**Greenhouse tomato display robot**

**Who and why**
- Vegetable fairs and show greenhouses want visitors to see harvesting and pollinating by machine.
- The product is a small wheeled figure with a head and two arms. It follows the white line on a greenhouse path, picks tomatoes with one arm and pollinates flower trusses with the other.
- The operator's own small workshop looks after it.
- Five a year, as a mid-priced exhibit.

**What it must do**
- Pick single tomatoes up to 80 mm across and 300 g, without dropping them.
- Take fruit hanging 500 to 750 mm above the path and up to 450 mm from its centre line, on either side. Lay it on a tray within the same reach.
- Drive at 0.3 m/s or more, and cross 10 mm sills.
- Run 4 hours on a charge, from the operator's 24 V, 5 A chargers.

**Size and mass**
- Pass an 800 mm wide path or door with the arms stowed.
- No taller than 1.1 m.
- No more than 60 kg, for two people to lift.

**What it must carry**
- A 12-inch monitor: VESA 75, 304 × 234 × 56 mm, 2.3 kg.
- A loudspeaker: 120 × 188 × 27 mm, four M4 at 96 × 164 mm.

**Surroundings**
- Level paths, often wet. Humid air, bright daylight.
- Visitors stand behind a rope. An attendant walks with the robot.

**Safety**
- The attendant can stop all motion from behind the robot and from above.
- Each stop control withstands a 250 N blow.
- If power fails, a raised arm must not drop, and the robot must not roll on.

**Service**
- Batteries and electronics can be reached with hand tools.

**Design reasoning**

**What the tomato and the path ask for**

The fruit weighs 0.3 kg, so it pulls with 2.9 N. What sizes the joints is the arm that has to hold it out. I estimate 1.6 kg for the arm and hand, centred about 250 mm from the shoulder. The path sets the rest: 800 mm wide, wet, with 10 mm sills, and plants on both sides.

The robot could turn its whole base toward a plant. With its tail button the base is about 720 mm long, so it would stand across the path with 40 mm to spare at each end and would lose its line. I give it a waist that turns 90° each way instead. The base stays on the line and one picking arm serves both rows.

**Keeping two tyres on a wet floor**

The base is an oval, 698 by 549 mm over the deck. Two 150 mm wheels on a 440 mm track drive and steer it, and four swivel castors stand on a 400 by 300 mm rectangle. If all six wheels were rigid, front castors on a 10 mm sill would lift the middle of the base by 5 mm and the tyres would spin. So each drive wheel rides on a milled trailing arm with 12 mm of travel up and down. The spring is 34 mm compressed at 2.17 N/mm, or 74 N. It sits 142 mm from the pivot and the axle 100 mm, which puts 105 N on the tyre. The weight of arm, motor and wheel brings that to about 130 N.

At a 10 mm sill the tyre touches the edge 37 mm ahead of the axle, only 63 mm behind the arm's pivot, so its load rises to 130 N × 100 / 63 = 206 N. Each wheel then needs 206 N × 37 mm = 7.6 N m. The gear motors give 5 N m rated and 10 N m peak, enough for a moment. The tyre also needs a friction coefficient of about 0.58.

Two 12 V, 20 Ah lead-acid batteries lie low in the base. Lithium would save several kilograms, but that weight holds the castors down. My mass budget is 48 kg, and the pieces as drawn add up to nearer 54 kg. At the lower figure the castors carry 471 − 260 = 211 N. With their wheels swivelled inward the tipping edge is 120 mm out, so one side lifts at 25 N m. The loaded arm held out sideways asks 15.7 N × 0.52 m + 2.9 N × 0.81 m, or about 10.5 N m.

The floor is a 4 mm aluminium plate, with a welded frame of 20 mm steel tube on it.

**Joints that hold when the power goes**

With the arm straight, the fruit hangs 542 mm from the shoulder: 2.9 N × 0.542 m = 1.6 N m. The arm adds 1.6 kg × 9.81 × 0.25 m = 3.9 N m, so the shoulder needs 5.5 N m. A large servo rated 8 N m could do that directly. However, it would let go without power, and the arm's cables would have to loop round it. I use a self-locking worm motor with a 3:1 toothed belt on a hollow shaft with a 22 mm bore. The motor's 3 N m becomes 9, which I rate at 8 after losses. Waist and both shoulders share this unit, so 15 sets a year are alike.

The shaft runs in two 6808 bearings with their centres 24 mm apart. With the arm out sideways, about 19 N acts a further 111 mm out, so the moment is some 7.6 N m. That puts about 320 N on each bearing. At the 16 N m peak the belt pulls with 335 N, 50 mm behind the inner bearing, and adds about 1.0 kN there. The sum, 1.35 kN, is still well within the static rating of more than 3 kN.

| Axis | Needs, estimated, N m | Rated, N m |
|---|---|---|
| Waist, accelerating | about 3 | 8 |
| Shoulder pitch | 5.5 | 8 |
| Shoulder swing | 5.4 | 8 |
| Elbow | about 2.5 | 8 |
| Forearm roll, wrist | about 0.6 | 1.5 |

Both swings and the right elbow have 24 V servos. Opposite each of their horns a steel stub runs in a 688 bearing, so the servo does not carry the side load alone. The upper arms' plates are 6 mm acetal on the right and acrylic on the left. Small aluminium plates spread the screws' clamp over the plastic. The servos have no brakes. When the contactor drops, it shorts their supply through 0.47 Ω, so they brake as generators and the arm sinks slowly. The arms' servos need brakes that grip without power and can be released by hand. The swing servos all but fill the space between their plates, so the joints must grow, and the heavier arm has to be worked out again.

**Cutting instead of pulling**

A gripper that twists the fruit off has to squeeze it and shakes the plant. I put a cup under the tomato and cut the stalk above it. The cup is 74 mm across and split into two shells that open sideways through a pair of gears. One servo closes them, limited to 0.9 N m. Shared between two shells at 60 mm, that is about 8 N each. A second servo closes the scissors at 1.2 N m, which gives 40 N at 30 mm from the pivot. The blades are hardened 420 stainless.

The left arm carries a vibrating wand. Its motor floats between two O-rings and its stem shakes only the tip.

**Body and shop work**

Five a year pays for no moulds. Plates are laser-cut, joint parts turned, and the awkward brackets and cup shells printed in nylon. The torso's strength lies in two 5 mm side plates and four bars. The faceted skin is 1.5 mm folded sheet, painted, and carries the monitor behind and the loudspeaker in front. The head turns on its own 6808 bearing and holds a camera, and the hand has another.

The torso's floor turns above a mirrored fence on the deck. At the waist's 16 N m peak and 150 mm radius it pushes with about 107 N, enough to shear a finger in a narrow gap. A fence 66 mm high would leave only 6 mm. It is therefore 47 mm high and leaves the 25 mm gap that ISO 13854 gives a finger. A hand pushed in further can still be caught, so the rope is essential. The attendant walks inside it, so a closer guard or a lower torque limit for the waist has to be worked out.

The line sensor hangs 12 mm above the floor in a hood with a foam apron against daylight. Two sonars look ahead under the nose.

One stop button sits in the tail on a 5 mm bent panel. A 250 N blow 147 mm above its foot makes 37 N m. On the 79 mm of width left beside the bolt holes that is 111 MPa, and the sheet yields at about 190. The other button is on the torso's lid, between two bars 41 mm apart that carry the blow. Across that gap it makes at most 2.6 N m, or 75 MPa on the 23 mm of lid left beside the hole.

**Cables, assembly and service**

Seven cables rise through the waist shaft, and the arms' leads pass through the shoulder shafts. I build wheel arms, waist and shoulders on the bench, then floor, frame, batteries and deck, then torso, arms and head. All torso leads are plugged in through the open back. The rear panel then closes it with four screws, monitor attached, and the skirt goes on last. To change batteries, the right skirt, its hoops, the leads and the strap come off.

**Check against the brief**

- Width with arms stowed: met, about 640 mm.
- Height: met with the arms stowed, 981 mm. A fully raised picking arm would reach about 1.14 m, so the controller must work out the hand's height from the joint angles and halt the arm at 1.05 m. That limit isn't in the model yet.
- Mass: open. 48 kg is budgeted and about 54 kg drawn, which leaves 6 kg for the changes below. To be weighed with them.
- Fruit position: met. At the worst corner, with the waist halted 2° short of its end stop, the wrist is 376 mm from the shoulder, and the links give 426.
- Fruit of 80 mm and 300 g: met for torque. The 40 N cut is to be tested on real stalks, and so is the cup's hold on the fruit while the arm moves.
- Tray and pollination: to be tested on plants.
- Speed: met, 290°/s on a 75 mm radius is 0.38 m/s.
- Sills: to be tested. Wet tyres may not find the 0.58, so larger wheels or a grippier tread must be worked out first.
- Four hours: to be tested. The batteries hold 480 Wh. Computer, monitor, loudspeaker and lamp use 40 W, or 160 Wh. Drives, servos and converter losses still have to be added. The arms' brakes will draw more while they are held off.
- Charging: met, 24 V at 5 A through a socket in the tail.
- Monitor and loudspeaker: met, with M4 holes at 75 × 75 mm and 96 × 164 mm.
- Stopping from behind and from above: missed for the arm. Either button cuts the drives' supply, but the arm then sinks slowly.
- Stop controls at 250 N: met on paper for the panels, not shown for the switches. Their maker must state what they bear.
- Power failure: missed for the arm, though the worms lock. I estimate that the arm sinks at no more than 32°/s and the robot stops within about 35 mm. Both are to be tested.
- Service: met with hand tools. The skirt's 16 screws bare the base's electronics, the rear panel's four the torso's.
- Wet paths, humid air and daylight: to be tested. The ball bearings are sealed, but the body is not watertight, so the boards need a protective lacquer.
- Price: not costed.

These weak spots still need a cure. Blades and gears are open. They need a guard that admits a stalk but no finger, to be tried on plants. There is no bumper. The nose needs one that cuts the drives and yields further than the robot then rolls on a wet path, which may be more than the estimated 35 mm. It must clear the sonars and the parked right hand. The wheels have no parking brake, so the robot must stand on the level, as the paths are. Anywhere else the attendant must chock both drive wheels, with two rubber wedges, which must come with it. A person who leans on it can rock it. Skids outboard of the castors, clear of the sills, must catch it, as a push test has to show. Inside the skirt, 12 mm above the floor, they would touch at a lean of about 6°, hardly before the tyres reach their stops at 7°. Their places and reach have to be worked out.

The model that follows doesn't have the arms' brakes and height limit, the waist's guard or lower torque limit, the blades' guard, the bumper, skids or wedges yet. They must be in before I release it.

design.py (build123d, millimetres) builds the pieces and their assembly, and ends with product, the parts list, where each made piece names the folder of its shop programs. Its other words: bodies: what moves as one, the first standing still; joins: how the copies of a body hold; joints: a tree, each at 0 in the pose drawn; flexible: thin and springy; stops: copies that meet at the end of a range; couples: gears, screws, belts and cables; rolls: how it runs on the floor; springs: their two ends; cables: drawn only; order: each copy with the way it comes from, and how far; show: about six seconds of the product at work; along: threaded on before the wire is fixed; yearly: how many are made in a year; spec: the ratings, loads, sizes and flows of such a product; drives: what moves each axis; tools: tool points with their payload. Part 1 of 5:

FILE: design.py
"""Greenhouse tomato display robot: a line-following drum base, a turning torso, a picking arm and a pollinating arm."""

import math
from collections import defaultdict
from contextlib import contextmanager
from functools import cache

from build123d import *


X, Y, Z = Vector(1, 0, 0), Vector(0, 1, 0), Vector(0, 0, 1)
RIGHT, LEFT = -1, 1
UP = (Align.CENTER, Align.CENTER, Align.MIN)
CUT = Mode.SUBTRACT

WAIST, NECK = -21, -18
SHOULDER, SWING = {RIGHT: -3, LEFT: -3}, {RIGHT: 46, LEFT: 0}
ELBOW, ROLL, WRIST, BLADE_OPEN, LEFT_ELBOW = 127, -51, -14, 36, 90

# Fasteners: screws in metal threads get medium threadlocker; beside acrylic, which it would craze, a lock nut or a nylon patch
PITCH = {2.5: 0.45, 3: 0.5, 4: 0.7, 5: 0.8, 6: 1.0, 12: 1.5}
CLEAR = {2.5: 2.9, 3: 3.4, 4: 4.5, 5: 5.5, 6: 6.6}
THREAD = {3: 9, 4: 10, 5: 13, 6: 15}  # depth of a blind thread
PILOT = 2.3  # for 2.9 thread-forming screws in nylon
CLOSE = {3: 3.1, 4: 4.1}  # for screws that carry torque in shear
INSERT_L, CLINCH_HOLE, CSK_M5 = {3: 6, 4: 8}, 5.4, 11.2
PIVOT_D, PIVOT_BORE, FORK_PIN_D, FORK_PIN_HOLE = 4, 4.05, 8, 6.1  # shoulder screws
PIN_D, PIN_L = 4, 16  # spring pins: they grip drilled holes without play, and take up the error in their pitch
KEY_DEPTH, KEY_RISE = {3: 1.8, 5: 3, 12: 5}, {3: 1.4, 5: 2.3, 12: 3.3}  # DIN 6885 keyways in shaft and hub, by the key's width

# Drum base: an oval of two radii, with four short flats where the skirt is screwed on
NOSE_R, SIDE_R, OVAL_FLAT, FLAT_ANGLE = 224, 384, 44, 60
SKIRT_T, SKIRT_Z, SEAM = 2, 70, 0.3
DECK_Z, DECK_T, DECK_LIP, DECK_NOTCH = 370, 5, 7, 26
DECK_BOLT_ROOM, DECK_SLEEVE_D, DECK_SLEEVE_HOLE = 13, 8, 9  # no bolt clamps the acrylic, and it is free to grow
SKIRT_H = DECK_Z - SKIRT_Z
SKIRT_SCREW_PITCH, HOOP_ZS = 30, (142, 357)
HOOP_T, HOOP_H = 2, 25
STAY_T, STAY_R, STAY_FOOT, STAY_HOLE_AT, STAY_HOLE_PITCH = 3, 4, 24, 10, 24
SERVICE_ANGLE, SERVICE_DEPTH, SERVICE_W, SERVICE_T, SERVICE_R, SERVICE_FOOT, SERVICE_BOLTS = 170, 8, 90, 5, 8, 31, (12, 50)  # in the tail
SERVICE_WINDOW, SERVICE_WINDOW_R, SERVICE_Z, STOP_Z, FUSE_Z, FUSE_Y = (76, 104), 12, 246, 268, 214, 16
STOP_HOLE, FUSE_HOLE, SOCKET_HOLE, KEY_HOLE, STOP_TRAVEL, STOP_DEEP = 22.3, 15.2, 16.2, 16.2, 5, 47
KEY_AT, DECK_CLIP_AT = (-171, 70), (-265, -36)
P_CLIP_D, P_CLIP_W, P_CLIP_T, P_CLIP_ARM = 6, 10, 1.2, 11  # under the deck
PLINTH_L, PLINTH_W, PLINTH_H, PLINTH_T, PLINTH_X = 300, 284, 47, 1, 10  # its top is 25 under the torso's floor, to spare a finger
PLINTH_FLANGE, PLINTH_CORNER, PLINTH_SCREW_IN, PLINTH_SCREW_PITCH = 15, 2.2, 10, 100
HEM_L, HEM_SHORT = 5, 3  # the top edge is folded inward, so that it cannot cut

# Chassis
FLOOR_Z, FLOOR_T, PLATE_T = 115, 4, 5
FLOOR_TOP = FLOOR_Z + FLOOR_T
TUBE, TUBE_WALL, POST_X, POST_Y, RAIL_BOLT_X, VENT = 20, 1.5, 150, 112, 105, 4.5
SLEEVE_D, SLEEVE_L, SLEEVE_HOLE, WASHER_T = 10, 20, 10.5, 1.6  # a sleeve or a head passes one wall of the tube, so that the bolt clamps only the other
FRAME_TOP = DECK_Z - PLATE_T
RAIL_L, CROSS_L, POST_L = 2 * POST_X + TUBE, 2 * POST_Y - TUBE, FRAME_TOP - FLOOR_TOP - 2 * TUBE
RACK_Z, RACK_W, RACK_H, RACK_T, RACK_BOLT_PITCH = FLOOR_TOP + TUBE + POST_L / 2, 2 * POST_Y + TUBE, 190, 3, 150
BATTERY, TERMINAL_AT, TERMINAL_H, LUG_T = (77, 181, 167), (23.5, 76), 5, 0.8
TRAY_X, TRAY_L, TRAY_T, TRAY_LIP, TIE_PITCH, TIE_L, STRAP_W, STRAP_T, STRAP_SWING = 60, 196, 1.5, 17, 172, 195, 25, 3, 8
TRAY_W, BATTERY_XS = BATTERY[1] + 4, [TRAY_X + x * BATTERY[0] / 2 for x in (-1, 1)]  # takes cases 2 over size each way
SENSOR_X, SENSOR_POST_Y, SENSOR_POST_L = 175, 55, 75  # between the front castors, in the shade of the floor plate
FLOOR_CABLE_HOLES, CABLE_HOLE = [(-100, -15), (-100, 15), (SENSOR_X, 0)], 12

# Wheels and castors; an axle's sizes run outward from the motor's face
WHEEL_D, WHEEL_W, TRACK, WHEEL_SLOT = 150, 32, 440, (146, 42)
ARCH_R, ARCH_Z, ARCH_WALL, ARCH_EAR_T, ARCH_SCREW_X = 80, 88, 2, 3, 88
GEAR_MOTOR_Y, GEAR_MOTOR_PCD, GEAR_MOTOR_BOSS, GEAR_MOTOR_SHAFT = 138, 32, 25, 8
WHEEL_AT = TRACK / 2 - GEAR_MOTOR_Y
B6002, B6808, B688 = (15, 32, 9), (40, 52, 7), (8, 16, 5)  # bore, outside, width
SEAT_GRIP, NECK_GRIP = 0.07, 0.09  # by which a bearing's seat in acetal is tight; in aluminium it is H7, between a lip and a cap
SHAFT_GRIP, SHAFT_SLIP = 0.012, 0.02  # a shaft is m5 in its bearings, and a slip fit beyond them
BLOCK_AT, BLOCK_L, BLOCK_W, BLOCK_LOW, BLOCK_LIP, BLOCK_LIP_D = 28, 32, 52, 24, 3, 28
AXLE_DROP = FLOOR_Z - WHEEL_D / 2
CAP_PCD, CAP_T = 46, 2
AXLE_FROM, AXLE_TO, AXLE_HEAD, AXLE_SOCKET, AXLE_RELIEF = 7, 103, 20, 18, 4
AXLE_BORE, AXLE_DRILL = GEAR_MOTOR_SHAFT + 0.06, GEAR_MOTOR_SHAFT - 0.2
KEY_W, KEY_L, CLIP_GROOVE, CLIP_PLAY = 5, 20, (14.3, 1.1), 0.2
MOTOR_KEY, GEAR_MOTOR_KEY_AT, WORM_KEY_AT = (3, 16), 13, 20
MOUNT_D, MOUNT_BORE, MOUNT_FLANGE, MOUNT_SEAT, MOUNT_COUNTERBORE = 40, 22, (54, 8), 23, 8
# Each drive wheel rides on a trailing arm, 12 up and down, and its spring keeps 130 N on it, so that the castors bear half the weight; from the axle, x forward and y up
ARM_PIVOT, ARM_NOSE, ARM_TAIL, ARM_TAIL_T, ARM_HOLES = (100, -12), 12, 58, 10, [((42, -4), 25), ((72, -8), 16)]
SPRING_X, SPRING_D, SPRING_WIRE, SPRING_COILS, SPRING_FREE, SPRING_SEAT = -42, 25, 2.2, 9, 90, 2
SPRING_POST_L, SPRING_POST_D, SPRING_POST_THREAD, SPRING_GUIDE, SPRING_POST_HOLE, WASHER_D = 82, 10, 17, (18, 34), 14, 18
FORK_T, FORK_W, FORK_PLAY, FORK_BOLT_PITCH, FORK_PIN_L, BUSH_GRIP = 3, 36, 0.6, 22, 40, 0.02
CASTORS, CASTOR_H, CASTOR_D, CASTOR_TRAIL, CASTOR_BOLTS, CASTOR_T = (400, 300), 100, 75, 30, (61.5, 51.5), 2.5  # as far out as they swivel clear of the skirt
CASTOR_GAP = FLOOR_Z - CASTOR_H
HOOD, HOOD_WALL, STRIP_SEAT, STRIP_SCREW_Y, APRON_T = (26, 130, 28), 3, 4, 18, 8
SONAR_D, SONAR_BOARD, SONAR_SCREW_PITCH, SONAR_Z, SONAR_R, SONAR_ANGLE = 16, (36, 20), 26, 55, 208, 15
SONAR_T, SONAR_FOOT, SONAR_BOLTS = 3, 20, (9, 20)

# Hollow-shaft joint of waist and shoulders; z runs outward from the face of its plate
HOUSING_D, HOUSING_L, HOUSING_PILOT, HOUSING_LIP, HOUSING_LIP_D, HOUSING_PCD, RETAINER_T = 78, 33, 55, 2, 49, 66, 2
SHAFT_FROM, SHAFT_TO, SHAFT_BORE, SHAFT_HEAD, SHAFT_PCD, SHAFT_FLAT, SHAFT_FLAT_TO = -54, 44, 22, 43, 32, 19, -14
ENCODER_D, ENCODER_SET_Z, READER_X, READER_T, READER_PITCH = 64, -19.5, -49, 12, 28
PULLEY_KEY, PULLEY_KEY_Z = (12, 20), -39
END_PIN_D, END_PIN_L, END_PIN_R, END_PIN_AT, END_LUG_D, END_MIDDLE, END_SWEEP = 6, 20, 43, 32, 93, 30, 180  # the end stop: a dowel in the hub, a lug on the retainer
BELT_PITCH, BELT_TEETH, BELT_W, BELT_Z, BIG_TEETH, SMALL_TEETH, BELT_CENTRES = 5, 80, 15, -44, 60, 20, 94.59
BIG_HUB, SMALL_HUB, PULLEY_W = (60, 10), (23, 8), 20
STANDOFF_L, STANDOFF_GRID, WORM_PLATE, WORM_PLATE_T, WORM_SHAFT = 60, (90, 60), (106, 78), 3, 10
WORM_HOLES = [(x, y) for x in (13, -37) for y in (-16, 16)]
HUB_FROM, HUB_ROOM_D, HUB_ROOM_TO, HUB_WELL_D, HUB_WELL_AT, HUB_RING_T = 28, 95, 41, 42, 52, 3
WAIST_HUB_D, WAIST_BOLTS = 100, (60, 50)

# Torso: a box with its eight corners cut off; a facet is (depth, width, height) along the box's edges
TORSO_D, TORSO_W, TORSO_H, TORSO_Z = 243, 322, 312, 450
TORSO_TOP = TORSO_Z + TORSO_H
UPPER_FACET, LOWER_FACET = (84, 117, 150), (74, 64, 93)
SKIN_T, SKIN_R, LID_T, FLANGE_L, FLANGE_SCREW_IN, FACET_RELIEF, FLANGE_RELIEF = 1.5, 1.5, 3, 22, 15, 4, 8
EDGE_BREAK = 0.3  # milled on the cut edges of the torso's sheets and the plinth's walls before their finish
TOP_SCREW_Y, FRONT_SCREW_Y, REAR_SCREW_Y = 22, 70, 40
SILL, SILL_L, SILL_SCREW_Y = 15, 100, 20  # the rear panel is screwed to it from outside
SIDE_SCREW_Z = 465
TORSO_STOP = (0, 140)  # on the lid beside the neck: no arm covers it, and a blow on it goes straight down
BAR, UPPER_BAR_W, UPPER_BAR_X, BAR_SCREW_Y, FRAME_INSET = 20, 12, 26.5, 115, 5  # the stop button hangs between the upper bars
BAR_L, LOWER_BAR_X = TORSO_W - 2 * PLATE_T, WAIST_BOLTS[0] / 2
SHOULDER_Z, SWING_Y = 656, 272
DRUM_D, DRUM_L, DRUM_EDGE, DRUM_BORE, DRUM_COUNTERBORE = 165, 32, 3, 108, (8, 4)
DRUM_GAP = 1  # a labyrinth: the hub touches nothing
DRUM_SCREWS = [(75, a) for a in (0, 90, 180, 270)] + [(62, a) for a in (99, 219, 339)]  # radius, angle from straight down
HUB_D, HUB_FACE, TONGUE_D, TONGUE_TO, TONGUE_W = 106, 54, 92, 72, 68
SPEAKER, SPEAKER_Z, SPEAKER_SCREWS, SPEAKER_RING, SPEAKER_RING_Y, TWEETER_Y, SPEAKER_KNOB_Y, MAGNET_D = (120, 188, 27), 634, (96, 164), 110, -21, 52, 79, 80
MONITOR_W, MONITOR_H, MONITOR_Z, MONITOR_DEPTH, MONITOR_TILT, SCREEN = 304, 234, 619, 56, 2, (246, 185)
VESA, MONITOR_PLUGS = 75, (56, 24)  # VESA 75 mount, and the window for its HDMI and supply plugs
USB_HUB_X, TORSO_BOARD_X = 68, -74

# Head; z runs up from the top of the torso
NECK_D, NECK_H, NECK_SCREW_R, NECK_SCREW_ANGLES = 85, 37, 38.5, (15, 165, 195, 345)
NECK_ROOM_R, NECK_RELIEF_R = 33, 36.7  # the relief clears the tips of the servo's screws
NECK_SEAT, SPIGOT_TOP, SPIGOT_FLANGE, SPIGOT_BORE, SPIGOT_PCD, SPIGOT_LEAD_R, SPIGOT_LEAD_ANGLES = 24, 38, 70, 35, 56, 14, (70, 110)
NECK_LEAD, LEAD_HOLE, SPIGOT_WEB, SPIGOT_NOSE = (0, 25), 6, 5, (20, 8)
HEAD_PLATE_D, HEAD_PLATE_T = 198, 5
BOWL_D, BOWL_H, BOWL_WALL, BOWL_FLATS, RIM_D, RIM_H = 186, 72, 2.5, 170, 195, 6
BOWL_GAP, BOWL_GAP_D, BOWL_FEET = 5, 166, 70  # it stands on its two flats
LENS_D, LENS_Z, LENS_COLLAR, CAMERA_X, CAMERA_SCREW_Y = 29, 40, 37, 66, 24
READOUT, READOUT_BODY, READOUT_Z = (55, 31), (51, 27), 44
PILOT_LAMP_D, PILOT_LAMP_ANGLE, PILOT_LAMP_Z = 5, 20, 52
DOME_D, DOME_WALL, DOME_COLLAR, DOME_RINGS, DOME_FACETS, DOME_SCREW_Z = 188, 4, 16, 9, 30, 9
TAB_T, TAB_W, TAB_ANGLES = 3, 12, (30, 120, 210, 300)
LAMP_PCD, LAMP_Z = 100, 70

# Servos: z = 0 is the top of the ears, and the long end lies at -x
LARGE = dict(near=16.5, far=48.5, w=30, top=6, low=40, ear=9, ear_t=4, hole_in=5, hole_y=9, hole=4.5, horn=11, horn_t=4, horn_d=28, pcd=20, m=3, spline=8)
STANDARD = dict(near=10, far=30, w=20, top=7.5, low=29, ear=7, ear_t=2.5, hole_in=4.5, hole_y=5, hole=3.4, horn=14, horn_t=3, horn_d=21, pcd=14, m=2.5, spline=6)

# Arms; z runs up the hanging arm and x forward
UPPER_ARM, FOREARM, LEFT_UPPER_ARM = 200, 226, 135
ARM_T, ARM_R, ARM_GAP, FORK_GAP, ELBOW_R = 6, 30, 46, 42, 28
CHEEK_SCREW_AT, CHEEK_SCREW_PITCH, CHEEK_HOLE_L, CHEEK_WASHER_T = 63, 36, 11, 1
HORN_PLATE, HORN_PLATE_T, HORN_HOLE = 24, 2, 6.5
STUB_FLANGE, STUB_T, STUB_PILOT, STUB_PILOT_L, STUB_COLLAR, STUB_THREAD, STUB_WASHER_T = 28, 4, 10, 4.5, 10, 9, 1  # the pivot opposite each large horn
ELBOW_SWEEP, ELBOW_FLANGE, ELBOW_PIN, ELBOW_PIN_R, ELBOW_PIN_GRIP, ELBOW_SLOT = 140, 42, (5, 10), 16, 0.02, 5.4  # its end stop: a dowel in the stub, a slot in the plate
BRIDGE_Z, BRIDGE_H, BRIDGE_BORE, BRIDGE_PIN_PITCH, SHIELD_Z = -95, 50, 20, 36, -26
BRIDGE_SCREWS, BRIDGE_SIDE_SCREWS = (32, 20), (30, 36)  # across and along the arm
RAIL_T, RAIL_GAP, RAIL_HUB, RAIL_W, RAIL_TAIL = 5, 22, 40, 32, 28.7
TAIL_SCREW_Z, TAIL_SCREW_X, ROLL_SERVO_Z, COUPLING_L = 21, 16, 40, 13
NOSE_Z, NOSE_L, NOSE_SCREWS, BUSH = -139, 34, (22, 20), (12, 10, 15, 1.5)
ROLL_D, ROLL_FROM, ROLL_TO, ROLL_EDGE, ROLL_PIN, ROLL_GROOVE = 8, 25, -182, 0.5, (3, 20), (6, 0.75)
YOKE_FROM, YOKE_W, YOKE_NOSE_R, YOKE_SCREW_Z, YOKE_LEAD = -158, 28, 20, -172, (8, -200)
LEFT_TIP, LEFT_TIP_R, LEFT_SEAT_Y, LEFT_SCREW_ZS = 190, 9, 8, (-100, -148)
WAND_D, WAND_WALL, WAND_FROM, WAND_L, WAND_AXIS, WAND_HEAD_L, WAND_TIP_L, WAND_RING_X = 25, 2, -28, 195, 19, 56, 24, 19
WAND_LUGS, WAND_SCREW_Z, WAND_SLIT, WAND_BOSS = (-9, 5), 38, 1.5, (8, 18)
VIBRATOR, VIBRATOR_BOSS, VIBRATOR_EDGE, STEM_D, STEM_GRIP, STEM_SOCKET, WAND_PLUG_L, WAND_PLAY = (17, 120), (10, 4), 1.5, 4, 0.1, 12, 12, 1.5
WAND_O_RING, O_RING_SEAT, O_RING_ROOM = (10, 3), (15.2, 3), 3.3  # each ring is squeezed 13 % on its boss, and held endwise between motor and seat
WAND_SOCKET, WAND_COLLAR_L, WAND_CAP_PLAY, GLAND_THREAD = 12, 6, 0.3, (12, 10.5)
ARM_TIE_ZS, FOREARM_TIE_ZS, ARM_LEAD_D, ARM_LEAD_X = (-135, -160), (-72, -100), 4, 4.5

# Hand; from the wrist axis, x forward and z up
HAND_GAP, HAND_CHEEK = 53, 5
GEAR_M, GEAR_TEETH, GEAR_T, BACKLASH = 1.5, 20, 5.5, 0.12
GEAR_CENTRES, GEAR_PHASE = GEAR_M * GEAR_TEETH, 90 / GEAR_TEETH
CUP_PIVOT_X, CUP_GEAR_Z, CUP_ARM_T, CUP_SEAT_T = 59, -25, 7, 4
CUP_X, CUP_Z, CUP_D, CUP_DEPTH, CUP_WALL, CUP_TILT, PAD_D, PAD_T = 118.5, -25, 74, 32, 2.6, 8, 30, 2
BLADE_X, SHEAR_Z, BLADE_T, BLADE_L, BLADE_ROOT, BLADE_HEEL, BLADE_BEVEL, BLADE_LAP, FIXED_BLADE_ANGLE = 83, 83, 3, 54, 11, 13, 30, 1.5, -18
FRUIT_D = 80  # the largest that it picks, 300 g
SNIP_SERVO_Y, ANVIL_T, SNIP_PIN_L, CUP_PIN_L = -10, 5.5, 16, 6
WAVE_GAP = 0.7  # set by sinking the insert to a gauge
SNIP_SERVO_X = BLADE_X - math.sqrt(GEAR_CENTRES**2 - SNIP_SERVO_Y**2)
EYE_X, EYE_Z, EYE_SCREW_Y = 40, 30, 7

# Control gear: centre, and length, width, height
BOARD, BOARD_AT, BOARD_HOLES, BOARD_T, BOARD_STANDOFF = (110, 80), (38, 42), (100, 70), 1.6, 8
DRIVER, DRIVER_SPOTS = (56, 62, 28), [(-66, -48), (0, -48), (66, -48)]
PLUGS = {"supply": (39, 31), "torso": (16, 31), "encoder": (-10, 31), "floor": (-30, 31), "relays": (-48, 0), "waist": (-34, -31), "wheels": (-8, -31), "shoulders": (24, -31), "usb": (52, 0)}
FUSE_BOX, FUSE_BOX_AT = (72, 50, 48), (-64, 42)
CONTACTOR, CONTACTOR_AT = (76, 45, 48), (-250, -60)  # on the floor plate
RESISTOR, RESISTOR_FOOT, RESISTOR_PITCH, RESISTOR_SPOTS = (40, 20, 12), 2, 50, [(-250, -5), (-250, 25)]
COMPUTER, COMPUTER_AT = (170, 84, 48), (0, 40)
CONVERTER, CONVERTER_SPOTS = (74, 54, 30), [(-50, -52), (50, -52)]
USB_HUB, USB_HUB_PITCH, MODULE_FOOT = (40, 84, 22), 16, 3
USB_HUB_PORTS = {"hand camera": (12, 4.6), "head camera": (12, 4.6), "monitor": (14, 4.6), "computer": (8.4, 2.6), "speaker": (12, 4.6)}  # USB-A, HDMI and USB-C
TORSO_BOARD, TORSO_BOARD_HOLES = (170, 60), [(x, y) for x in (-79, 0, 79) for y in (-22, 22)]  # x to the left, y to the rear
TORSO_PLUGS = {"7.4 V": (-75, 0), "wrist": (-30, 17), "tools": (-30, 0), "vibrator": (-13, -21), "neck": (-42, -21), "left elbow": (-28, -21),
               "24 V": (11, -8), "right swing": (-13, 17), "left swing": (13, 17), "12 V": (66, -21), "monitor": (47, -7), "speaker": (58, -7), "head": (30, -21),
               "signals": (46, 21), "right encoder": (32, 7), "left encoder": (46, 7), "stop": (72, 9)}
INLET_PEG_D, INLET_PEG_AT = 3.2, 4.3  # for the polarising peg of the 12 V inlet, a Mini-Universal Mate-N-Lok header


# ---------------------------------------------------------------- features that many pieces share


def grid(dx, dy, at=(0, 0)):
    return [(at[0] + i * dx / 2, at[1] + j * dy / 2) for i in (-1, 1) for j in (-1, 1)]


def polar(r, angle):
    return (r * math.cos(math.radians(angle)), r * math.sin(math.radians(angle)))


def ring(pcd, count=4, start=45):
    return [polar(pcd / 2, start + 360 * k / count) for k in range(count)]


def lifted(points, z):
    return [(x, y, z) for x, y in points]


def at(frame, point=(0, 0, 0), z=Z, x=None):
    """A place in a frame, with its own z and x axes."""
    return frame * Plane(Vector(point), x_dir=x or (Y if abs(z.X) > 0.9 else X - z * z.X), z_dir=z).location


def block(xs, ys, zs, mode=Mode.ADD):
    with Locations((sum(xs) / 2, sum(ys) / 2, sum(zs) / 2)):
        Box(abs(xs[1] - xs[0]), abs(ys[1] - ys[0]), abs(zs[1] - zs[0]), mode=mode)


def bosses(points, d, length, way=Z, mode=Mode.ADD):
    with Locations(*[at(Pos(), p, way) for p in points]):
        Cylinder(d / 2, length, align=UP, mode=mode)


def holes(points, d, depth, way=Z):
    bosses(points, d, depth, way, CUT)


def blind_threads(points, m, way=-Z, depth=None):
    """Tapped to depth; the core hole runs three pitches on and ends in the drill's point."""
    depth = depth or THREAD[m]
    holes(points, m, depth, way)
    drilled(points, m - PITCH[m], depth + 3 * PITCH[m], way)


def circles(points, d, mode=CUT):
    with Locations(*points):
        Circle(d / 2, mode=mode)


def section(points):
    """A closed outline; a third number is a chamfer, or a radius if negative."""
    with BuildSketch(mode=Mode.PRIVATE) as sketch:
        with BuildLine():
            Polyline(*[p[:2] for p in points], close=True)
        make_face()
        for x, y, size in (p for p in points if len(p) == 3):
            corner = sketch.vertices().sort_by_distance((x, y, 0))[0]
            chamfer(corner, size) if size > 0 else fillet(corner, -size)
    return sketch.sketch


def turn(points):
    revolve(Plane.XZ * section(points), Axis.Z)


def prism(points, plane, amount, mode=Mode.ADD, both=False):
    extrude(plane * section(points), amount, dir=plane.z_dir, both=both, mode=mode)


def sleeve(inner, outer, length, edge=0.3):
    return [(inner / 2, 0, edge), (outer / 2, 0, edge), (outer / 2, length, edge), (inner / 2, length, edge)]


def journal(bore, seat, tail):
    """Two points of a shaft's profile, where its tight seat ends and its slip fit begins."""
    return [((bore + SHAFT_GRIP) / 2, seat), ((bore - SHAFT_SLIP) / 2, tail)]


def bent(angle, radius, t):
    """From the start of a bend to its end, on the sheet's underside."""
    return Pos(0, 0, radius + t) * Rot(0, -angle, 0) * Pos(0, 0, -radius - t)


def flats(path, t):
    """Where each flat of a strip begins. A path is flat lengths with (angle, inner radius) between them."""
    spots = [Pos()]
    for length, (angle, radius) in zip(path[::2], path[1::2]):
        spots.append(spots[-1] * Pos(length, 0, 0) * bent(angle, radius, t))
    return spots


def bend(start, angle, radius, t, y0, y1):
    edge = Face(Wire.make_polygon([(0, y0, 0), (0, y1, 0), (0, y1, t), (0, y0, t)]))
    add(start * Solid.revolve(edge, angle, Axis((0, 0, radius + t), (0, -1, 0))))


def strip(path, t, width):
    for k, spot in enumerate(flats(path, t)):
        with Locations(spot):
            Box(path[2 * k], width, t, align=(Align.MIN, Align.CENTER, Align.MIN))
        if 2 * k + 1 < len(path):
            bend(spot * Pos(path[2 * k], 0, 0), *path[2 * k + 1], t, -width / 2, width / 2)


def pierce(spot, points, d, t):
    with Locations(*[spot * Pos(x, y, 0) for x, y in points]):
        Cylinder(d / 2, t, align=UP, mode=CUT)


def oval_flat(k, out=0):
    """The middle of the k-th flat, out from the skirt's inner face: x runs along it and z inward."""
    s, c = math.sin(math.radians(FLAT_ANGLE)), math.cos(math.radians(FLAT_ANGLE))
    x = (SIDE_R + out) * c + OVAL_FLAT / 2 * s
    y = (NOSE_R + out) * s + OVAL_FLAT / 2 * c
    i, j = ((1, 1), (-1, 1), (-1, -1), (1, -1))[k]
    return at(Pos(), (i * x, j * y, 0), Vector(-i * c, -j * s, 0), Vector(-j * s, i * c, 0))


def oval(out):
    ends = [[(oval_flat(k, out) * Pos(way * OVAL_FLAT / 2, 0, 0)).position for way in (-1, 1)] for k in range(4)]
    with BuildSketch(mode=Mode.PRIVATE) as sketch:
        with BuildLine():
            for k, (a, b) in enumerate(ends):
                Line(a, b)
                TangentArc(b, ends[(k + 1) % 4][0], tangent=b - a)
        make_face()
    return sketch.sketch


def half_oval(out):
    return [OVAL_FLAT / 2 - SEAM, (180 - 2 * FLAT_ANGLE, SIDE_R + out), OVAL_FLAT, (2 * FLAT_ANGLE, NOSE_R + out), OVAL_FLAT / 2 - SEAM]


def octagon(w, h, lower, upper):
    """A face of the torso, from its lower edge; lower and upper are the corners cut off, across and high."""
    half = [(w / 2 - lower[0], 0), (w / 2, lower[1]), (w / 2, h - upper[1]), (w / 2 - upper[0], h)]
    return half + [(-x, y) for x, y in half[::-1]]


def ears(servo):
    return [(x, y) for x in (servo["near"] + servo["hole_in"], -servo["far"] - servo["hole_in"]) for y in (-servo["hole_y"], servo["hole_y"])]


def servo_window(servo):
    with Locations(((servo["near"] - servo["far"]) / 2, 0)):
        Rectangle(servo["near"] + servo["far"] + 0.5, servo["w"] + 0.5, mode=CUT)


def servo_pocket(seat, depth, way):
    """Room and screw holes for a standard servo whose ears lie on the seat; way is -1 under the ears and 1 over them."""
    s = STANDARD
    with Locations(seat * Pos((s["near"] - s["far"]) / 2, 0, way * depth / 2)):
        Box(s["near"] + s["far"] + 0.6, s["w"] + 0.6, depth, mode=CUT)
    with Locations(*[seat * Pos(x, y, way * 4.5) for x, y in ears(s)]):
        Cylinder(PILOT / 2, 9, mode=CUT)


def keyway(key, r, z):
    """A closed keyway in a shaft along z, on its -x side."""
    w, length = key
    with BuildSketch(mode=Mode.PRIVATE) as slot:
        SlotOverall(length, w, rotation=90)
    extrude(Plane.YZ.offset(KEY_DEPTH[w] - r) * Pos(0, z) * slot.sketch, w, dir=-X, mode=CUT)


def drilled(points, d, depth, way):
    holes(points, d, depth, way)
    with Locations(*[at(Pos(), Vector(p) + way * depth, way) for p in points]):
        Cone(d / 2, 0, 0.3 * d, align=UP, mode=CUT)


def windows(centres, size, r=6):
    with Locations(*centres):
        RectangleRounded(*size, r, mode=CUT)


def module_holes(size, centre=(0, 0)):
    return grid(size[0] - 12, size[1] + 10, centre)


# ---------------------------------------------------------------- chassis

SKIRT_PATH, HOOP_PATH = half_oval(0), half_oval(-HOOP_T)
STAY_PATH = [STAY_FOOT, (90, STAY_R), DECK_Z - FLOOR_TOP - 2 * (STAY_R + STAY_T), (90, STAY_R), STAY_FOOT]
SERVICE_PATH = [SERVICE_FOOT, (90, SERVICE_R), STOP_Z + 27 - FLOOR_TOP]
FORK_GAP_W, FORK_LEG = BLOCK_L + 2 * BUSH[3] + FORK_PLAY, AXLE_DROP + BLOCK_LOW - 2 * FORK_T
FORK_PATH = [FORK_LEG, (90, FORK_T), FORK_GAP_W - 2 * FORK_T, (90, FORK_T), FORK_LEG]
SONAR_PATH = [SONAR_FOOT, (90, SONAR_T), FLOOR_Z - SONAR_Z + SONAR_BOARD[1] / 2 - 2 * SONAR_T]
TRAY_PATH = [TRAY_LIP, (90, TRAY_T), TRAY_W - 2 * TRAY_T, (90, TRAY_T), TRAY_LIP]
PLINTH_PATH = [PLINTH_FLANGE, (90, PLINTH_T), PLINTH_H - 4 * PLINTH_T]
HEM_SPOT = flats(PLINTH_PATH, PLINTH_T)[1] * Pos(PLINTH_PATH[2], 0, 0)
STAY_HOLES = [(STAY_HOLE_AT, y * STAY_HOLE_PITCH / 2) for y in (-1, 1)]
STAY_LEG_HOLES = [(z - FLOOR_TOP - STAY_R - STAY_T, y * SKIRT_SCREW_PITCH / 2) for z in HOOP_ZS for y in (-1, 1)]
SERVICE_HOLES = [(SERVICE_BOLTS[0], y * SERVICE_BOLTS[1] / 2) for y in (-1, 1)]
STAY_SPOTS = [at(Pos(0, 0, FLOOR_TOP) * oval_flat(k, -HOOP_T), (0, 0, STAY_FOOT + STAY_R + STAY_T), -Y, -Z) for k in range(4)]
NOSE_X = oval_flat(0).position.X + OVAL_FLAT / 2 * math.sin(math.radians(FLAT_ANGLE)) - NOSE_R * math.cos(math.radians(FLAT_ANGLE))  # centre of the nose's arc
SERVICE_SPOT = Pos(-NOSE_X, 0, FLOOR_TOP) * Rot(0, 0, SERVICE_ANGLE) * Pos(NOSE_R - SERVICE_DEPTH - SERVICE_FOOT - SERVICE_R - SERVICE_T, 0, 0)
SERVICE_WINDOW_ANGLE = SERVICE_ANGLE + FLAT_ANGLE - 180  # from the start of the tail's arc
SERVICE_WINDOW_SPOT = flats(SKIRT_PATH, SKIRT_T)[1] * Pos(OVAL_FLAT, 0, 0) * bent(SERVICE_WINDOW_ANGLE, NOSE_R, SKIRT_T) * Pos(0, SKIRT_Z + SKIRT_H / 2 - SERVICE_Z, 0)
SONAR_SPOTS = [Pos(NOSE_X, 0, FLOOR_Z) * Rot(0, 0, side * SONAR_ANGLE) * Pos(SONAR_R - SONAR_FOOT - 2 * SONAR_T, 0, 0) * Rot(180, 0, 0) for side in (RIGHT, LEFT)]
SONAR_HOLES, SONAR_AT = [(SONAR_BOLTS[0], y * SONAR_BOLTS[1] / 2) for y in (-1, 1)], FLOOR_Z - SONAR_Z - 2 * SONAR_T
WHEEL_ARM_Y = GEAR_MOTOR_Y + BLOCK_AT + BLOCK_L / 2
RAIL_BOLTS = grid(2 * RAIL_BOLT_X, 2 * POST_Y)
TIE_RODS = [(TRAY_X + x * TIE_PITCH / 2, 0) for x in (-1, 1)]
SENSOR_POSTS = [(SENSOR_X, y * SENSOR_POST_Y) for y in (-1, 1)]
RESISTOR_HOLES = [(x * RESISTOR_PITCH / 2, 0) for x in (-1, 1)]
PLINTH_SPOTS = [Pos(PLINTH_X, 0, DECK_Z + DECK_T) * Rot(0, 0, 90 * k) * Pos((PLINTH_W if k % 2 else PLINTH_L) / 2 - PLINTH_FLANGE - 2 * PLINTH_T, 0, 0) for k in range(4)]
PLINTH_HOLES = [(PLINTH_FLANGE + 2 * PLINTH_T - PLINTH_SCREW_IN, y * PLINTH_SCREW_PITCH / 2) for y in (-1, 1)]


def plan(spots, points):
    return [tuple((spot * Pos(x, y, 0)).position)[:2] for spot in spots for x, y in points]


def fork_bolts(side):
    return [(ARM_PIVOT[0] + x * FORK_BOLT_PITCH / 2, side * WHEEL_ARM_Y) for x in (-1, 1)]


def arch_screws(side):
    return [(x * ARCH_SCREW_X, side * TRACK / 2) for x in (-1, 1)]


@cache
def make_floor_plate():
    with BuildPart() as plate:
        with BuildSketch():
            add(oval(-HOOP_T))
            for side in (RIGHT, LEFT):
                windows([(0, side * TRACK / 2)], WHEEL_SLOT)
                circles(fork_bolts(side), CLEAR[5])
                circles([(SPRING_X, side * WHEEL_ARM_Y)], CLEAR[6])
                circles(arch_screws(side), 4)
            circles([p for centre in grid(*CASTORS) for p in grid(*CASTOR_BOLTS, centre)], CLEAR[6])
            circles(RAIL_BOLTS, CLEAR[6])
            circles(plan(STAY_SPOTS, STAY_HOLES), CLEAR[4])
            circles(plan([SERVICE_SPOT], SERVICE_HOLES), 5)
            circles(SENSOR_POSTS + plan(SONAR_SPOTS, SONAR_HOLES), 4)
            circles(module_holes(CONTACTOR, CONTACTOR_AT) + plan([Pos(*p) for p in RESISTOR_SPOTS], RESISTOR_HOLES), 3)
            circles(TIE_RODS, CLEAR[6])
            circles(FLOOR_CABLE_HOLES, CABLE_HOLE)
        extrude(amount=FLOOR_T)
    return plate.part


def square_tube(length):
    with BuildSketch(mode=Mode.PRIVATE) as tube:
        Rectangle(TUBE, TUBE)
        Rectangle(TUBE - 2 * TUBE_WALL, TUBE - 2 * TUBE_WALL, mode=CUT)
    extrude(Plane.YZ * tube.sketch, length / 2, both=True)


def bolt_holes(pitch):
    middles = [(x * pitch / 2, 0, 0) for x in (-1, 1)]
    holes(middles, CLEAR[6], TUBE, Z)
    holes(middles, SLEEVE_HOLE, TUBE, -Z)


@cache
def make_frame_rail():
    with BuildPart() as rail:
        square_tube(RAIL_L)
        bolt_holes(2 * RAIL_BOLT_X)
        holes([(x * POST_X, 0, TUBE / 2) for x in (-1, 1)], VENT, TUBE, -Z)
    return rail.part


@cache
def make_frame_post():
    with BuildPart() as post:
        square_tube(POST_L)
        bolt_holes(RACK_BOLT_PITCH)
    return post.part


@cache
def make_cross_rail():
    with BuildPart() as rail:
        square_tube(CROSS_L)
        holes([(0, 0, TUBE / 2)], VENT, TUBE, -Z)
    return rail.part


WHEEL_ARM = [(-ARM_TAIL, -BLOCK_LOW), (-ARM_TAIL, BLOCK_LOW), (BLOCK_W / 2, BLOCK_LOW), (ARM_PIVOT[0] + ARM_NOSE, ARM_PIVOT[1] + ARM_NOSE), (ARM_PIVOT[0] + ARM_NOSE, -BLOCK_LOW)]
TAIL_TOP, POST_HOLE_X = ARM_TAIL_T - BLOCK_LOW, SPRING_X - 1  # the tail moves forward as it drops
SPRING_L = AXLE_DROP - TAIL_TOP + SPRING_SEAT
SPRING_POST = [(0, -SPRING_POST_L), (SPRING_POST_D / 2, -SPRING_POST_L, 0.3), (SPRING_POST_D / 2, -SPRING_GUIDE[1]), (SPRING_GUIDE[0] / 2, -SPRING_GUIDE[1], 2), (SPRING_GUIDE[0] / 2, 0, 0.5), (0, 0)]
MOUNT = [((GEAR_MOTOR_BOSS + 0.03) / 2, 0, 0.3), (MOUNT_D / 2, 0, 0.5), (MOUNT_D / 2, BLOCK_AT - MOUNT_FLANGE[1]), (MOUNT_FLANGE[0] / 2, BLOCK_AT - MOUNT_FLANGE[1], 0.5), (MOUNT_FLANGE[0] / 2, BLOCK_AT, 0.5),
         ((B6002[1] - 0.02) / 2, BLOCK_AT), ((B6002[1] - 0.02) / 2, BLOCK_AT + BLOCK_LIP, 0.3), (BLOCK_LIP_D / 2, BLOCK_AT + BLOCK_LIP), (BLOCK_LIP_D / 2, BLOCK_AT), (MOUNT_BORE / 2, BLOCK_AT),
         (MOUNT_BORE / 2, BLOCK_LIP), ((GEAR_MOTOR_BOSS + 0.03) / 2, BLOCK_LIP)]


@cache
def make_wheel_arm():  # bored right through, so that it serves on either side
    with BuildPart() as arm:
        prism(WHEEL_ARM, Plane.XY, BLOCK_L)
        block((-ARM_TAIL, -BLOCK_W / 2), (TAIL_TOP, BLOCK_LOW), (0, BLOCK_L), CUT)
        holes([(0, 0, 0)], B6002[1], BLOCK_L)
        chamfer(arm.edges().filter_by(GeomType.CIRCLE), 0.5)
        holes(lifted(ring(CAP_PCD), 0), CLEAR[4], BLOCK_L)
        holes([(*ARM_PIVOT, 0)], BUSH[0] - BUSH_GRIP, BLOCK_L)
        for centre, d in ARM_HOLES:
            holes([(*centre, 0)], d, BLOCK_L)
        holes([(SPRING_X, TAIL_TOP, BLOCK_L / 2)], SPRING_D + 1, SPRING_SEAT, -Y)
        holes([(POST_HOLE_X, TAIL_TOP, BLOCK_L / 2)], SPRING_POST_HOLE, ARM_TAIL_T, -Y)
    return arm.part


@cache
def make_arm_fork():
    inner, back, outer = flats(FORK_PATH, FORK_T)
    with BuildPart() as fork:
        strip(FORK_PATH, FORK_T, FORK_W)
        pierce(inner, [(ARM_NOSE, 0)], FORK_PIN_HOLE, FORK_T)
        pierce(back, [(FORK_PATH[2] / 2, y * FORK_BOLT_PITCH / 2) for y in (-1, 1)], 5, FORK_T)
        pierce(outer, [(FORK_LEG - ARM_NOSE, 0)], FORK_PIN_D + 0.1, FORK_T)
    return fork.part


@cache
def make_wheel_spring():
    with BuildPart() as spring:
        Cylinder(SPRING_D / 2, SPRING_L, align=UP)
        holes([(0, 0, 0)], SPRING_D - 2 * SPRING_WIRE, SPRING_L)
    return spring.part


@cache
def make_spring_post():  # guides the spring; the washer on its end stops the arm's drop
    with BuildPart() as post:
        turn(SPRING_POST)
        blind_threads([(0, 0, 0)], 6, -Z, SPRING_POST_THREAD)
        blind_threads([(0, 0, -SPRING_POST_L)], 6, Z, SPRING_POST_THREAD)
    return post.part


@cache
def make_wheel_arch():  # keeps the tyre's spray from the electrics
    half = WHEEL_SLOT[1] / 2
    with BuildPart() as arch:
        bosses([(0, -half - ARCH_WALL, ARCH_Z - FLOOR_TOP)], 2 * (ARCH_R + ARCH_WALL), 2 * (half + ARCH_WALL), Y)
        split(bisect_by=Plane.XY)
        with BuildSketch():
            SlotCenterToCenter(2 * ARCH_SCREW_X, 16)
            circles([(x * ARCH_SCREW_X, 0) for x in (-1, 1)], CLEAR[4])
        extrude(amount=ARCH_EAR_T)
        holes([(0, -half, ARCH_Z - FLOOR_TOP)], 2 * ARCH_R, 2 * half, Y)
    return arch.part


@cache
def make_bearing_cap():
    with BuildPart() as cap:
        with BuildSketch():
            RectangleRounded(2 * BLOCK_LOW, 2 * BLOCK_LOW, 6)
            circles([(0, 0)], BLOCK_LIP_D)
            circles(ring(CAP_PCD), CLEAR[4])
        extrude(amount=CAP_T)
    return cap.part


AXLE_SPACER_L = BLOCK_L - BLOCK_LIP - 2 * B6002[2]
AXLE_SPACER, AXLE_SLEEVE = sleeve(BLOCK_LIP_D, B6002[1] - 0.1, AXLE_SPACER_L), sleeve(B6002[0] + 0.1, AXLE_HEAD, AXLE_SPACER_L)
CLIP_AT = WHEEL_AT + WHEEL_W / 2 + CLIP_PLAY
MOTOR_KEY_TO, AXLE_RELIEF_AT = GEAR_MOTOR_SHAFT / 2 + KEY_RISE[MOTOR_KEY[0]], AXLE_FROM + AXLE_SOCKET - AXLE_RELIEF / 2
AXLE = [(0, AXLE_FROM), (AXLE_HEAD / 2, AXLE_FROM, 0.5), (AXLE_HEAD / 2, BLOCK_AT + BLOCK_LIP, 0.3), ((B6002[0] + SHAFT_GRIP) / 2, BLOCK_AT + BLOCK_LIP),
        *journal(B6002[0], BLOCK_AT + BLOCK_L, BLOCK_AT + BLOCK_L + 1), ((B6002[0] - SHAFT_SLIP) / 2, AXLE_TO, 0.8), (0, AXLE_TO)]


@cache
def make_axle_spacer():
    with BuildPart() as spacer:
        turn(AXLE_SPACER)
    return spacer.part


@cache
def make_axle_sleeve():  # the second inner ring is pressed home against it, so that the balls take none of that force
    with BuildPart() as spacer:
        turn(AXLE_SLEEVE)
    return spacer.part


@cache
def make_axle():
    with BuildPart() as axle:
        turn(AXLE)
        with BuildSketch(Plane.XY.offset(CLIP_AT)):
            Circle(B6002[0])
            Circle(CLIP_GROOVE[0] / 2, mode=CUT)
        extrude(amount=CLIP_GROOVE[1], mode=CUT)
        holes([(0, 0, AXLE_FROM)], AXLE_BORE, AXLE_SOCKET)
        holes([(0, 0, AXLE_FROM)], AXLE_DRILL, AXLE_SOCKET + 1)
        block((-MOTOR_KEY_TO, 0), (-MOTOR_KEY[0] / 2, MOTOR_KEY[0] / 2), (AXLE_FROM, AXLE_RELIEF_AT), CUT)  # keyway for the motor's DIN 6885 A 3 x 3
        holes([(0, 0, AXLE_RELIEF_AT)], AXLE_RELIEF, AXLE_HEAD / 2, -X)  # the slotting tool runs out here
        keyway((KEY_W, KEY_L), B6002[0] / 2, WHEEL_AT)  # for DIN 6885 A 5 x 5
    return axle.part


@cache
def make_motor_mount():  # centres the motor's boss on the bearings' own bore
    with BuildPart() as mount:
        turn(MOUNT)
        holes(lifted(ring(GEAR_MOTOR_PCD, 4, 0), 0), CLEAR[4], BLOCK_AT)
        holes(lifted(ring(GEAR_MOTOR_PCD, 4, 0), MOUNT_SEAT), MOUNT_COUNTERBORE, BLOCK_AT)
        holes(lifted(ring(CAP_PCD), BLOCK_AT), 4, MOUNT_FLANGE[1], -Z)
    return mount.part


@cache
def make_battery_tray():
    with BuildPart() as tray:
        strip(TRAY_PATH, TRAY_T, TRAY_L)
        pierce(flats(TRAY_PATH, TRAY_T)[1], [(TRAY_W / 2 - TRAY_T, y * TIE_PITCH / 2) for y in (-1, 1)], CLEAR[6], TRAY_T)
    return tray.part


@cache
def make_battery_strap():  # its fork hooks on the front rod and its side slot swings on to the rear one, under slackened nuts
    with BuildPart() as strap:
        with BuildSketch():
            RectangleRounded(TIE_PITCH + 20, STRAP_W, 3)
            with BuildLine(mode=Mode.PRIVATE):
                swing = CenterArc((TIE_PITCH / 2, 0), TIE_PITCH, 180, -STRAP_SWING)
            SlotArc(swing, CLEAR[6], mode=CUT)
            with Locations(((TIE_PITCH + STRAP_W) / 2, 0)):
                SlotCenterToCenter(STRAP_W, CLEAR[6], mode=CUT)
        extrude(amount=STRAP_T)
    return strap.part


def rack(modules, standoffs):
    with BuildPart() as plate:
        with BuildSketch():
            RectangleRounded(RACK_W, RACK_H, 6)
            circles(grid(2 * POST_Y, RACK_BOLT_PITCH), CLEAR[6])
            circles([p for size, centre in modules for p in module_holes(size, centre)] + standoffs, 3)
            for size, centre in modules:
                windows([centre], (size[0] - 24, size[1] - 10))
        extrude(amount=RACK_T)
    return plate.part


@cache
def make_front_rack():
    return rack([(COMPUTER, COMPUTER_AT), *[(CONVERTER, p) for p in CONVERTER_SPOTS]], [])


@cache
def make_rear_rack():
    return rack([(FUSE_BOX, FUSE_BOX_AT), *[(DRIVER, p) for p in DRIVER_SPOTS]], grid(*BOARD_HOLES, BOARD_AT))


@cache
def make_motion_board():
    with BuildPart() as board:
        with BuildSketch():
            Rectangle(*BOARD)
            circles(grid(*BOARD_HOLES), 3.2)
        extrude(amount=BOARD_T)
    return board.part


@cache
def make_torso_board():
    with BuildPart() as board:
        with BuildSketch():
            Rectangle(*TORSO_BOARD)
            circles(TORSO_BOARD_HOLES, 3.2)
            circles([Vector(TORSO_PLUGS["12 V"]) - INLET_PEG_AT * Y], INLET_PEG_D)
        extrude(amount=BOARD_T)
    return board.part


SERVICE_PARTS = [(STOP_Z, 0, STOP_HOLE), (FUSE_Z, -FUSE_Y, FUSE_HOLE), (FUSE_Z, FUSE_Y, SOCKET_HOLE)]


@cache
def make_service_panel():  # takes a blow of 250 N on the stop button
    foot, face = flats(SERVICE_PATH, SERVICE_T)
    with BuildPart() as panel:
        strip(SERVICE_PATH, SERVICE_T, SERVICE_W)
        pierce(foot, SERVICE_HOLES, CLEAR[5], SERVICE_T)
        for z, y, d in SERVICE_PARTS:
            pierce(face, [(z - FLOOR_TOP - SERVICE_R - SERVICE_T, y)], d, SERVICE_T)
    return panel.part

@cache
def make_sensor_hood():  # holds the line sensor's lenses 12 above the floor
    l, w, h = HOOD
    with BuildPart() as hood:
        with BuildSketch():
            RectangleRounded(l, w, 4)
        extrude(amount=-h)
        block((-l / 2 + HOOD_WALL, l / 2 - HOOD_WALL), (-w / 2 + HOOD_WALL, w / 2 - HOOD_WALL), (-h, -HOOD_WALL), CUT)
        block((-l / 2, l / 2), (-STRIP_SCREW_Y - 6, STRIP_SCREW_Y + 6), (STRIP_SEAT - h, 0))
        holes([(0, 0, 0)], 14, h, -Z)
        holes([(0, y * SENSOR_POST_Y, 0) for y in (-1, 1)], CLEAR[4], HOOD_WALL, -Z)
        holes([(x * 6, x * STRIP_SCREW_Y, STRIP_SEAT - h) for x in (-1, 1)], PILOT, 10)
    return hood.part


@cache
def make_sensor_apron():  # shuts out daylight down to 4 above the floor, and folds over a sill
    l, w, _ = HOOD
    with BuildPart() as apron:
        with BuildSketch():
            RectangleRounded(l + 10, w + 10, 9)
            Rectangle(l - 2 * HOOD_WALL, w - 2 * HOOD_WALL, mode=CUT)
        extrude(amount=APRON_T)
    return apron.part


@cache
def make_sonar_bracket():
    foot, leg = flats(SONAR_PATH, SONAR_T)
    with BuildPart() as bracket:
        strip(SONAR_PATH, SONAR_T, SONAR_BOARD[0])
        pierce(foot, SONAR_HOLES, CLEAR[4], SONAR_T)
        pierce(leg, [(SONAR_AT, y * SONAR_SCREW_PITCH / 2) for y in (-1, 1)], 3, SONAR_T)
        pierce(leg, [(SONAR_AT, 0)], 12, SONAR_T)
    return bracket.part


@cache
def make_skirt_stay():
    foot, leg, _ = flats(STAY_PATH, STAY_T)
    with BuildPart() as stay:
        strip(STAY_PATH, STAY_T, OVAL_FLAT)
        pierce(foot, STAY_HOLES, CLINCH_HOLE, STAY_T)
        pierce(leg, STAY_LEG_HOLES, CLINCH_HOLE, STAY_T)
    return stay.part


def half_band(path, t, height, rows):
    """Half of the oval, with the screw holes of its three flats."""
    strip(path, t, height)
    half = SKIRT_SCREW_PITCH / 2
    for spot, along in zip(flats(path, t), ([half - SEAM], [OVAL_FLAT / 2 - half, OVAL_FLAT / 2 + half], [OVAL_FLAT / 2 - half])):
        pierce(spot, [(x, y) for x in along for y in rows], CLEAR[4], t)


@cache
def make_hoop_half():
    with BuildPart() as hoop:
        half_band(HOOP_PATH, HOOP_T, HOOP_H, [0])
    return hoop.part


@cache
def make_right_skirt():
    with BuildPart() as skirt:
        half_band(SKIRT_PATH, SKIRT_T, SKIRT_H, [SKIRT_Z + SKIRT_H / 2 - z for z in HOOP_ZS])
    return skirt.part


@cache
def make_left_skirt():
    with BuildPart() as skirt:
        add(make_right_skirt())
        with BuildSketch(Plane(SERVICE_WINDOW_SPOT)):  # window to the stop button
            RectangleRounded(*SERVICE_WINDOW, SERVICE_WINDOW_R)
        extrude(amount=10, both=True, mode=CUT)
    return skirt.part


@cache
def make_deck():
    with BuildPart() as deck:
        with BuildSketch():
            add(oval(DECK_LIP))
            with Locations(*[Pos(oval_flat(k, DECK_LIP).position) * Rot(0, 0, side * FLAT_ANGLE) for k, side in ((0, LEFT), (3, RIGHT))]):
                Rectangle(2 * (DECK_LIP - SKIRT_T), DECK_NOTCH, mode=CUT)
            circles([(0, 0)], HUB_ROOM_D)
            circles(RAIL_BOLTS, DECK_BOLT_ROOM)
            circles(plan(PLINTH_SPOTS, PLINTH_HOLES), DECK_SLEEVE_HOLE)
            circles([KEY_AT], KEY_HOLE)
            circles([DECK_CLIP_AT], CLEAR[4])
        extrude(amount=DECK_T)
    return deck.part


def plinth_wall(length):
    half = length / 2 - PLINTH_CORNER
    with BuildPart() as wall:
        strip(PLINTH_PATH, PLINTH_T, 2 * half)
        bend(HEM_SPOT, 180, PLINTH_T, PLINTH_T, HEM_SHORT - half, half - HEM_SHORT)
        with Locations(HEM_SPOT * bent(180, PLINTH_T, PLINTH_T)):
            Box(HEM_L, 2 * (half - HEM_SHORT), PLINTH_T, align=(Align.MIN, Align.CENTER, Align.MIN))
        for y in (-1, 1):  # mitred flange
            prism([(0, y * (half - PLINTH_FLANGE)), (PLINTH_FLANGE, y * half), (0, y * half)], Plane.XY, PLINTH_T, CUT)
        pierce(Pos(), PLINTH_HOLES, CLEAR[4], PLINTH_T)
    return wall.part


@cache
def make_plinth_side():
    return plinth_wall(PLINTH_L)


@cache
def make_plinth_end():
    return plinth_wall(PLINTH_W)


# ---------------------------------------------------------------- the hollow-shaft joint, three of a kind

STANDOFFS = grid(*STANDOFF_GRID[::-1], (BELT_CENTRES, 0))
READER_SCREWS = [(READER_X, y * READER_PITCH / 2) for y in (-1, 1)]
HOUSING = [(HOUSING_LIP_D / 2, -HOUSING_LIP), (HOUSING_PILOT / 2, -HOUSING_LIP, 0.5), (HOUSING_PILOT / 2, 0), (HOUSING_D / 2, 0, 0.5), (HOUSING_D / 2, HOUSING_L, 0.5),
           (B6808[1] / 2, HOUSING_L, 0.5), (B6808[1] / 2, HOUSING_LIP), (HOUSING_LIP_D / 2, HOUSING_LIP)]
JOINT_SPACER = sleeve(HOUSING_LIP_D - 1, B6808[1] - 0.1, HOUSING_L - HOUSING_LIP - 2 * B6808[2])
SHAFT = [(SHAFT_BORE / 2, SHAFT_FROM, 1), ((B6808[0] - SHAFT_SLIP) / 2, SHAFT_FROM, 1), *journal(B6808[0], HOUSING_LIP, HOUSING_LIP - 1)[::-1], ((B6808[0] + SHAFT_GRIP) / 2, HOUSING_L),
         (SHAFT_HEAD / 2, HOUSING_L), (SHAFT_HEAD / 2, SHAFT_TO, 0.5), (SHAFT_BORE / 2, SHAFT_TO, 1)]
HUB_PINS, HUB_PIN_DEPTH = lifted(ring(SHAFT_PCD, 2, 0), SHAFT_TO), 9  # they carry the torque into the hub
END_PIN_DEPTH, END_PIN_HOLE = END_PIN_AT + END_PIN_L + 1 - HUB_ROOM_TO, END_PIN_D - 0.03
WAIST_END_PIN, SHOULDER_END_PIN = polar(END_PIN_R, END_MIDDLE + 180), (END_PIN_R, 0)


def joint_holes():
    circles([(0, 0)], HOUSING_PILOT + 0.2)
    circles(ring(HOUSING_PCD), 4)
    circles(READER_SCREWS, 3)


def countersunk(points):
    with Locations(*lifted(points, PLATE_T)):
        CounterSinkHole(CLEAR[5] / 2, CSK_M5 / 2, counter_sink_angle=90)


def hub_holes(end_pin):
    holes(lifted(ring(SHAFT_PCD), SHAFT_TO), CLEAR[4], HUB_WELL_AT - SHAFT_TO)
    holes(HUB_PINS, PIN_D, HUB_WELL_AT - SHAFT_TO)
    drilled([(*end_pin, HUB_ROOM_TO)], END_PIN_HOLE, END_PIN_DEPTH, Z)


def hub_inside(top):
    """A hub's hollow, from its top down: screw well, cable bore, pilot for the shaft, room for the housing."""
    pilot = SHAFT_HEAD / 2 + 0.03
    return [(HUB_WELL_D / 2, top, 0.5), (HUB_WELL_D / 2, HUB_WELL_AT), (SHAFT_BORE / 2, HUB_WELL_AT, 1), (SHAFT_BORE / 2, SHAFT_TO), (pilot, SHAFT_TO), (pilot, HUB_ROOM_TO, 0.5),
            (HUB_ROOM_D / 2, HUB_ROOM_TO), (HUB_ROOM_D / 2, HUB_FROM, 0.5)]


WAIST_HUB_TOP = TORSO_Z - LID_T - DECK_Z
WAIST_HUB = [(WAIST_HUB_D / 2, HUB_FROM, 0.5), (WAIST_HUB_D / 2, WAIST_HUB_TOP, 0.5), *hub_inside(WAIST_HUB_TOP)]
SHOULDER_HUB = [(HUB_D / 2, HUB_FROM, 0.5), (HUB_D / 2, HUB_FACE, -2), (TONGUE_D / 2, HUB_FACE), (TONGUE_D / 2, TONGUE_TO, -3), *hub_inside(TONGUE_TO)]
DRUM_STEP = HUB_FROM - DRUM_GAP - SKIN_T
DRUM = [(HUB_ROOM_D / 2, 0, 0.5), (DRUM_D / 2, 0, 0.5), (DRUM_D / 2, DRUM_L, -DRUM_EDGE), (DRUM_BORE / 2, DRUM_L, 1), (DRUM_BORE / 2, DRUM_STEP), (HUB_ROOM_D / 2, DRUM_STEP)]
DRUM_HOLES = [polar(r, a) for r, a in DRUM_SCREWS]


@cache
def make_joint_housing():
    with BuildPart() as housing:
        turn(HOUSING)
        holes(lifted(ring(HOUSING_PCD), 0), CLEAR[4], HOUSING_L)
    return housing.part


@cache
def make_joint_spacer():
    with BuildPart() as spacer:
        turn(JOINT_SPACER)
    return spacer.part


@cache
def make_retainer():  # its lug ends the hub's travel; turned over, it serves the left shoulder
    lug = 360 - END_SWEEP - 2 * math.degrees(math.asin(END_PIN_D / 2 / END_PIN_R))
    with BuildPart() as retainer:
        with BuildSketch():
            with BuildLine():
                arc = CenterArc((0, 0), END_LUG_D / 2, END_MIDDLE + 180 - lug / 2, lug)
                Polyline(arc @ 1, (0, 0), arc @ 0)
            make_face()
            Circle(HOUSING_D / 2)
            circles([(0, 0)], HOUSING_LIP_D)
            circles(ring(HOUSING_PCD), CLEAR[4])
        extrude(amount=RETAINER_T, dir=Z)
    return retainer.part


@cache
def make_hollow_shaft():
    with BuildPart() as shaft:
        turn(SHAFT)
        block((SHAFT_FLAT, SHAFT_HEAD), (-SHAFT_HEAD, SHAFT_HEAD), (SHAFT_FROM, SHAFT_FLAT_TO), CUT)  # for the set screws
        blind_threads(lifted(ring(SHAFT_PCD), SHAFT_TO), 4)
        drilled(HUB_PINS, PIN_D, HUB_PIN_DEPTH + 1, -Z)
        keyway(PULLEY_KEY, B6808[0] / 2, PULLEY_KEY_Z)  # for DIN 6885 A 12 x 8
    return shaft.part


@cache
def make_worm_motor_plate():  # slotted, to tension the belt
    with BuildPart() as plate:
        with BuildSketch():
            RectangleRounded(*WORM_PLATE, 8)
            circles([(0, 0)], 18)
            circles(WORM_HOLES, CLEAR[4])
            with Locations(*grid(*STANDOFF_GRID)):
                SlotCenterToCenter(4, CLEAR[5], rotation=90, mode=CUT)
        extrude(amount=WORM_PLATE_T)
    return plate.part


@cache
def make_waist_plate():  # x points to the rear
    with BuildPart() as plate:
        with BuildSketch():
            RectangleRounded(RAIL_L, PLINTH_W, 10)
            joint_holes()
            circles(RAIL_BOLTS, CLEAR[6])
            circles([(-x, -y) for x, y in plan(PLINTH_SPOTS, PLINTH_HOLES)], 4)
            with Locations((-KEY_AT[0], -KEY_AT[1])):
                Circle(15, mode=CUT)
            windows([(-100, 0)], (66, 170))
            windows([(BELT_CENTRES, 0)], (70, 56))
            windows([(85, y * 78) for y in (-1, 1)], (90, 36))
        extrude(amount=PLATE_T)
        countersunk(STANDOFFS)
    return plate.part


@cache
def make_waist_hub():
    with BuildPart() as hub:
        turn(WAIST_HUB)
        hub_holes(WAIST_END_PIN)
        blind_threads(lifted(grid(*WAIST_BOLTS), WAIST_HUB_TOP), 6)
    return hub.part


def cheek_inserts(y):
    return [(x * CHEEK_SCREW_PITCH / 2, y * TONGUE_W / 2, CHEEK_SCREW_AT) for x in (-1, 1)]
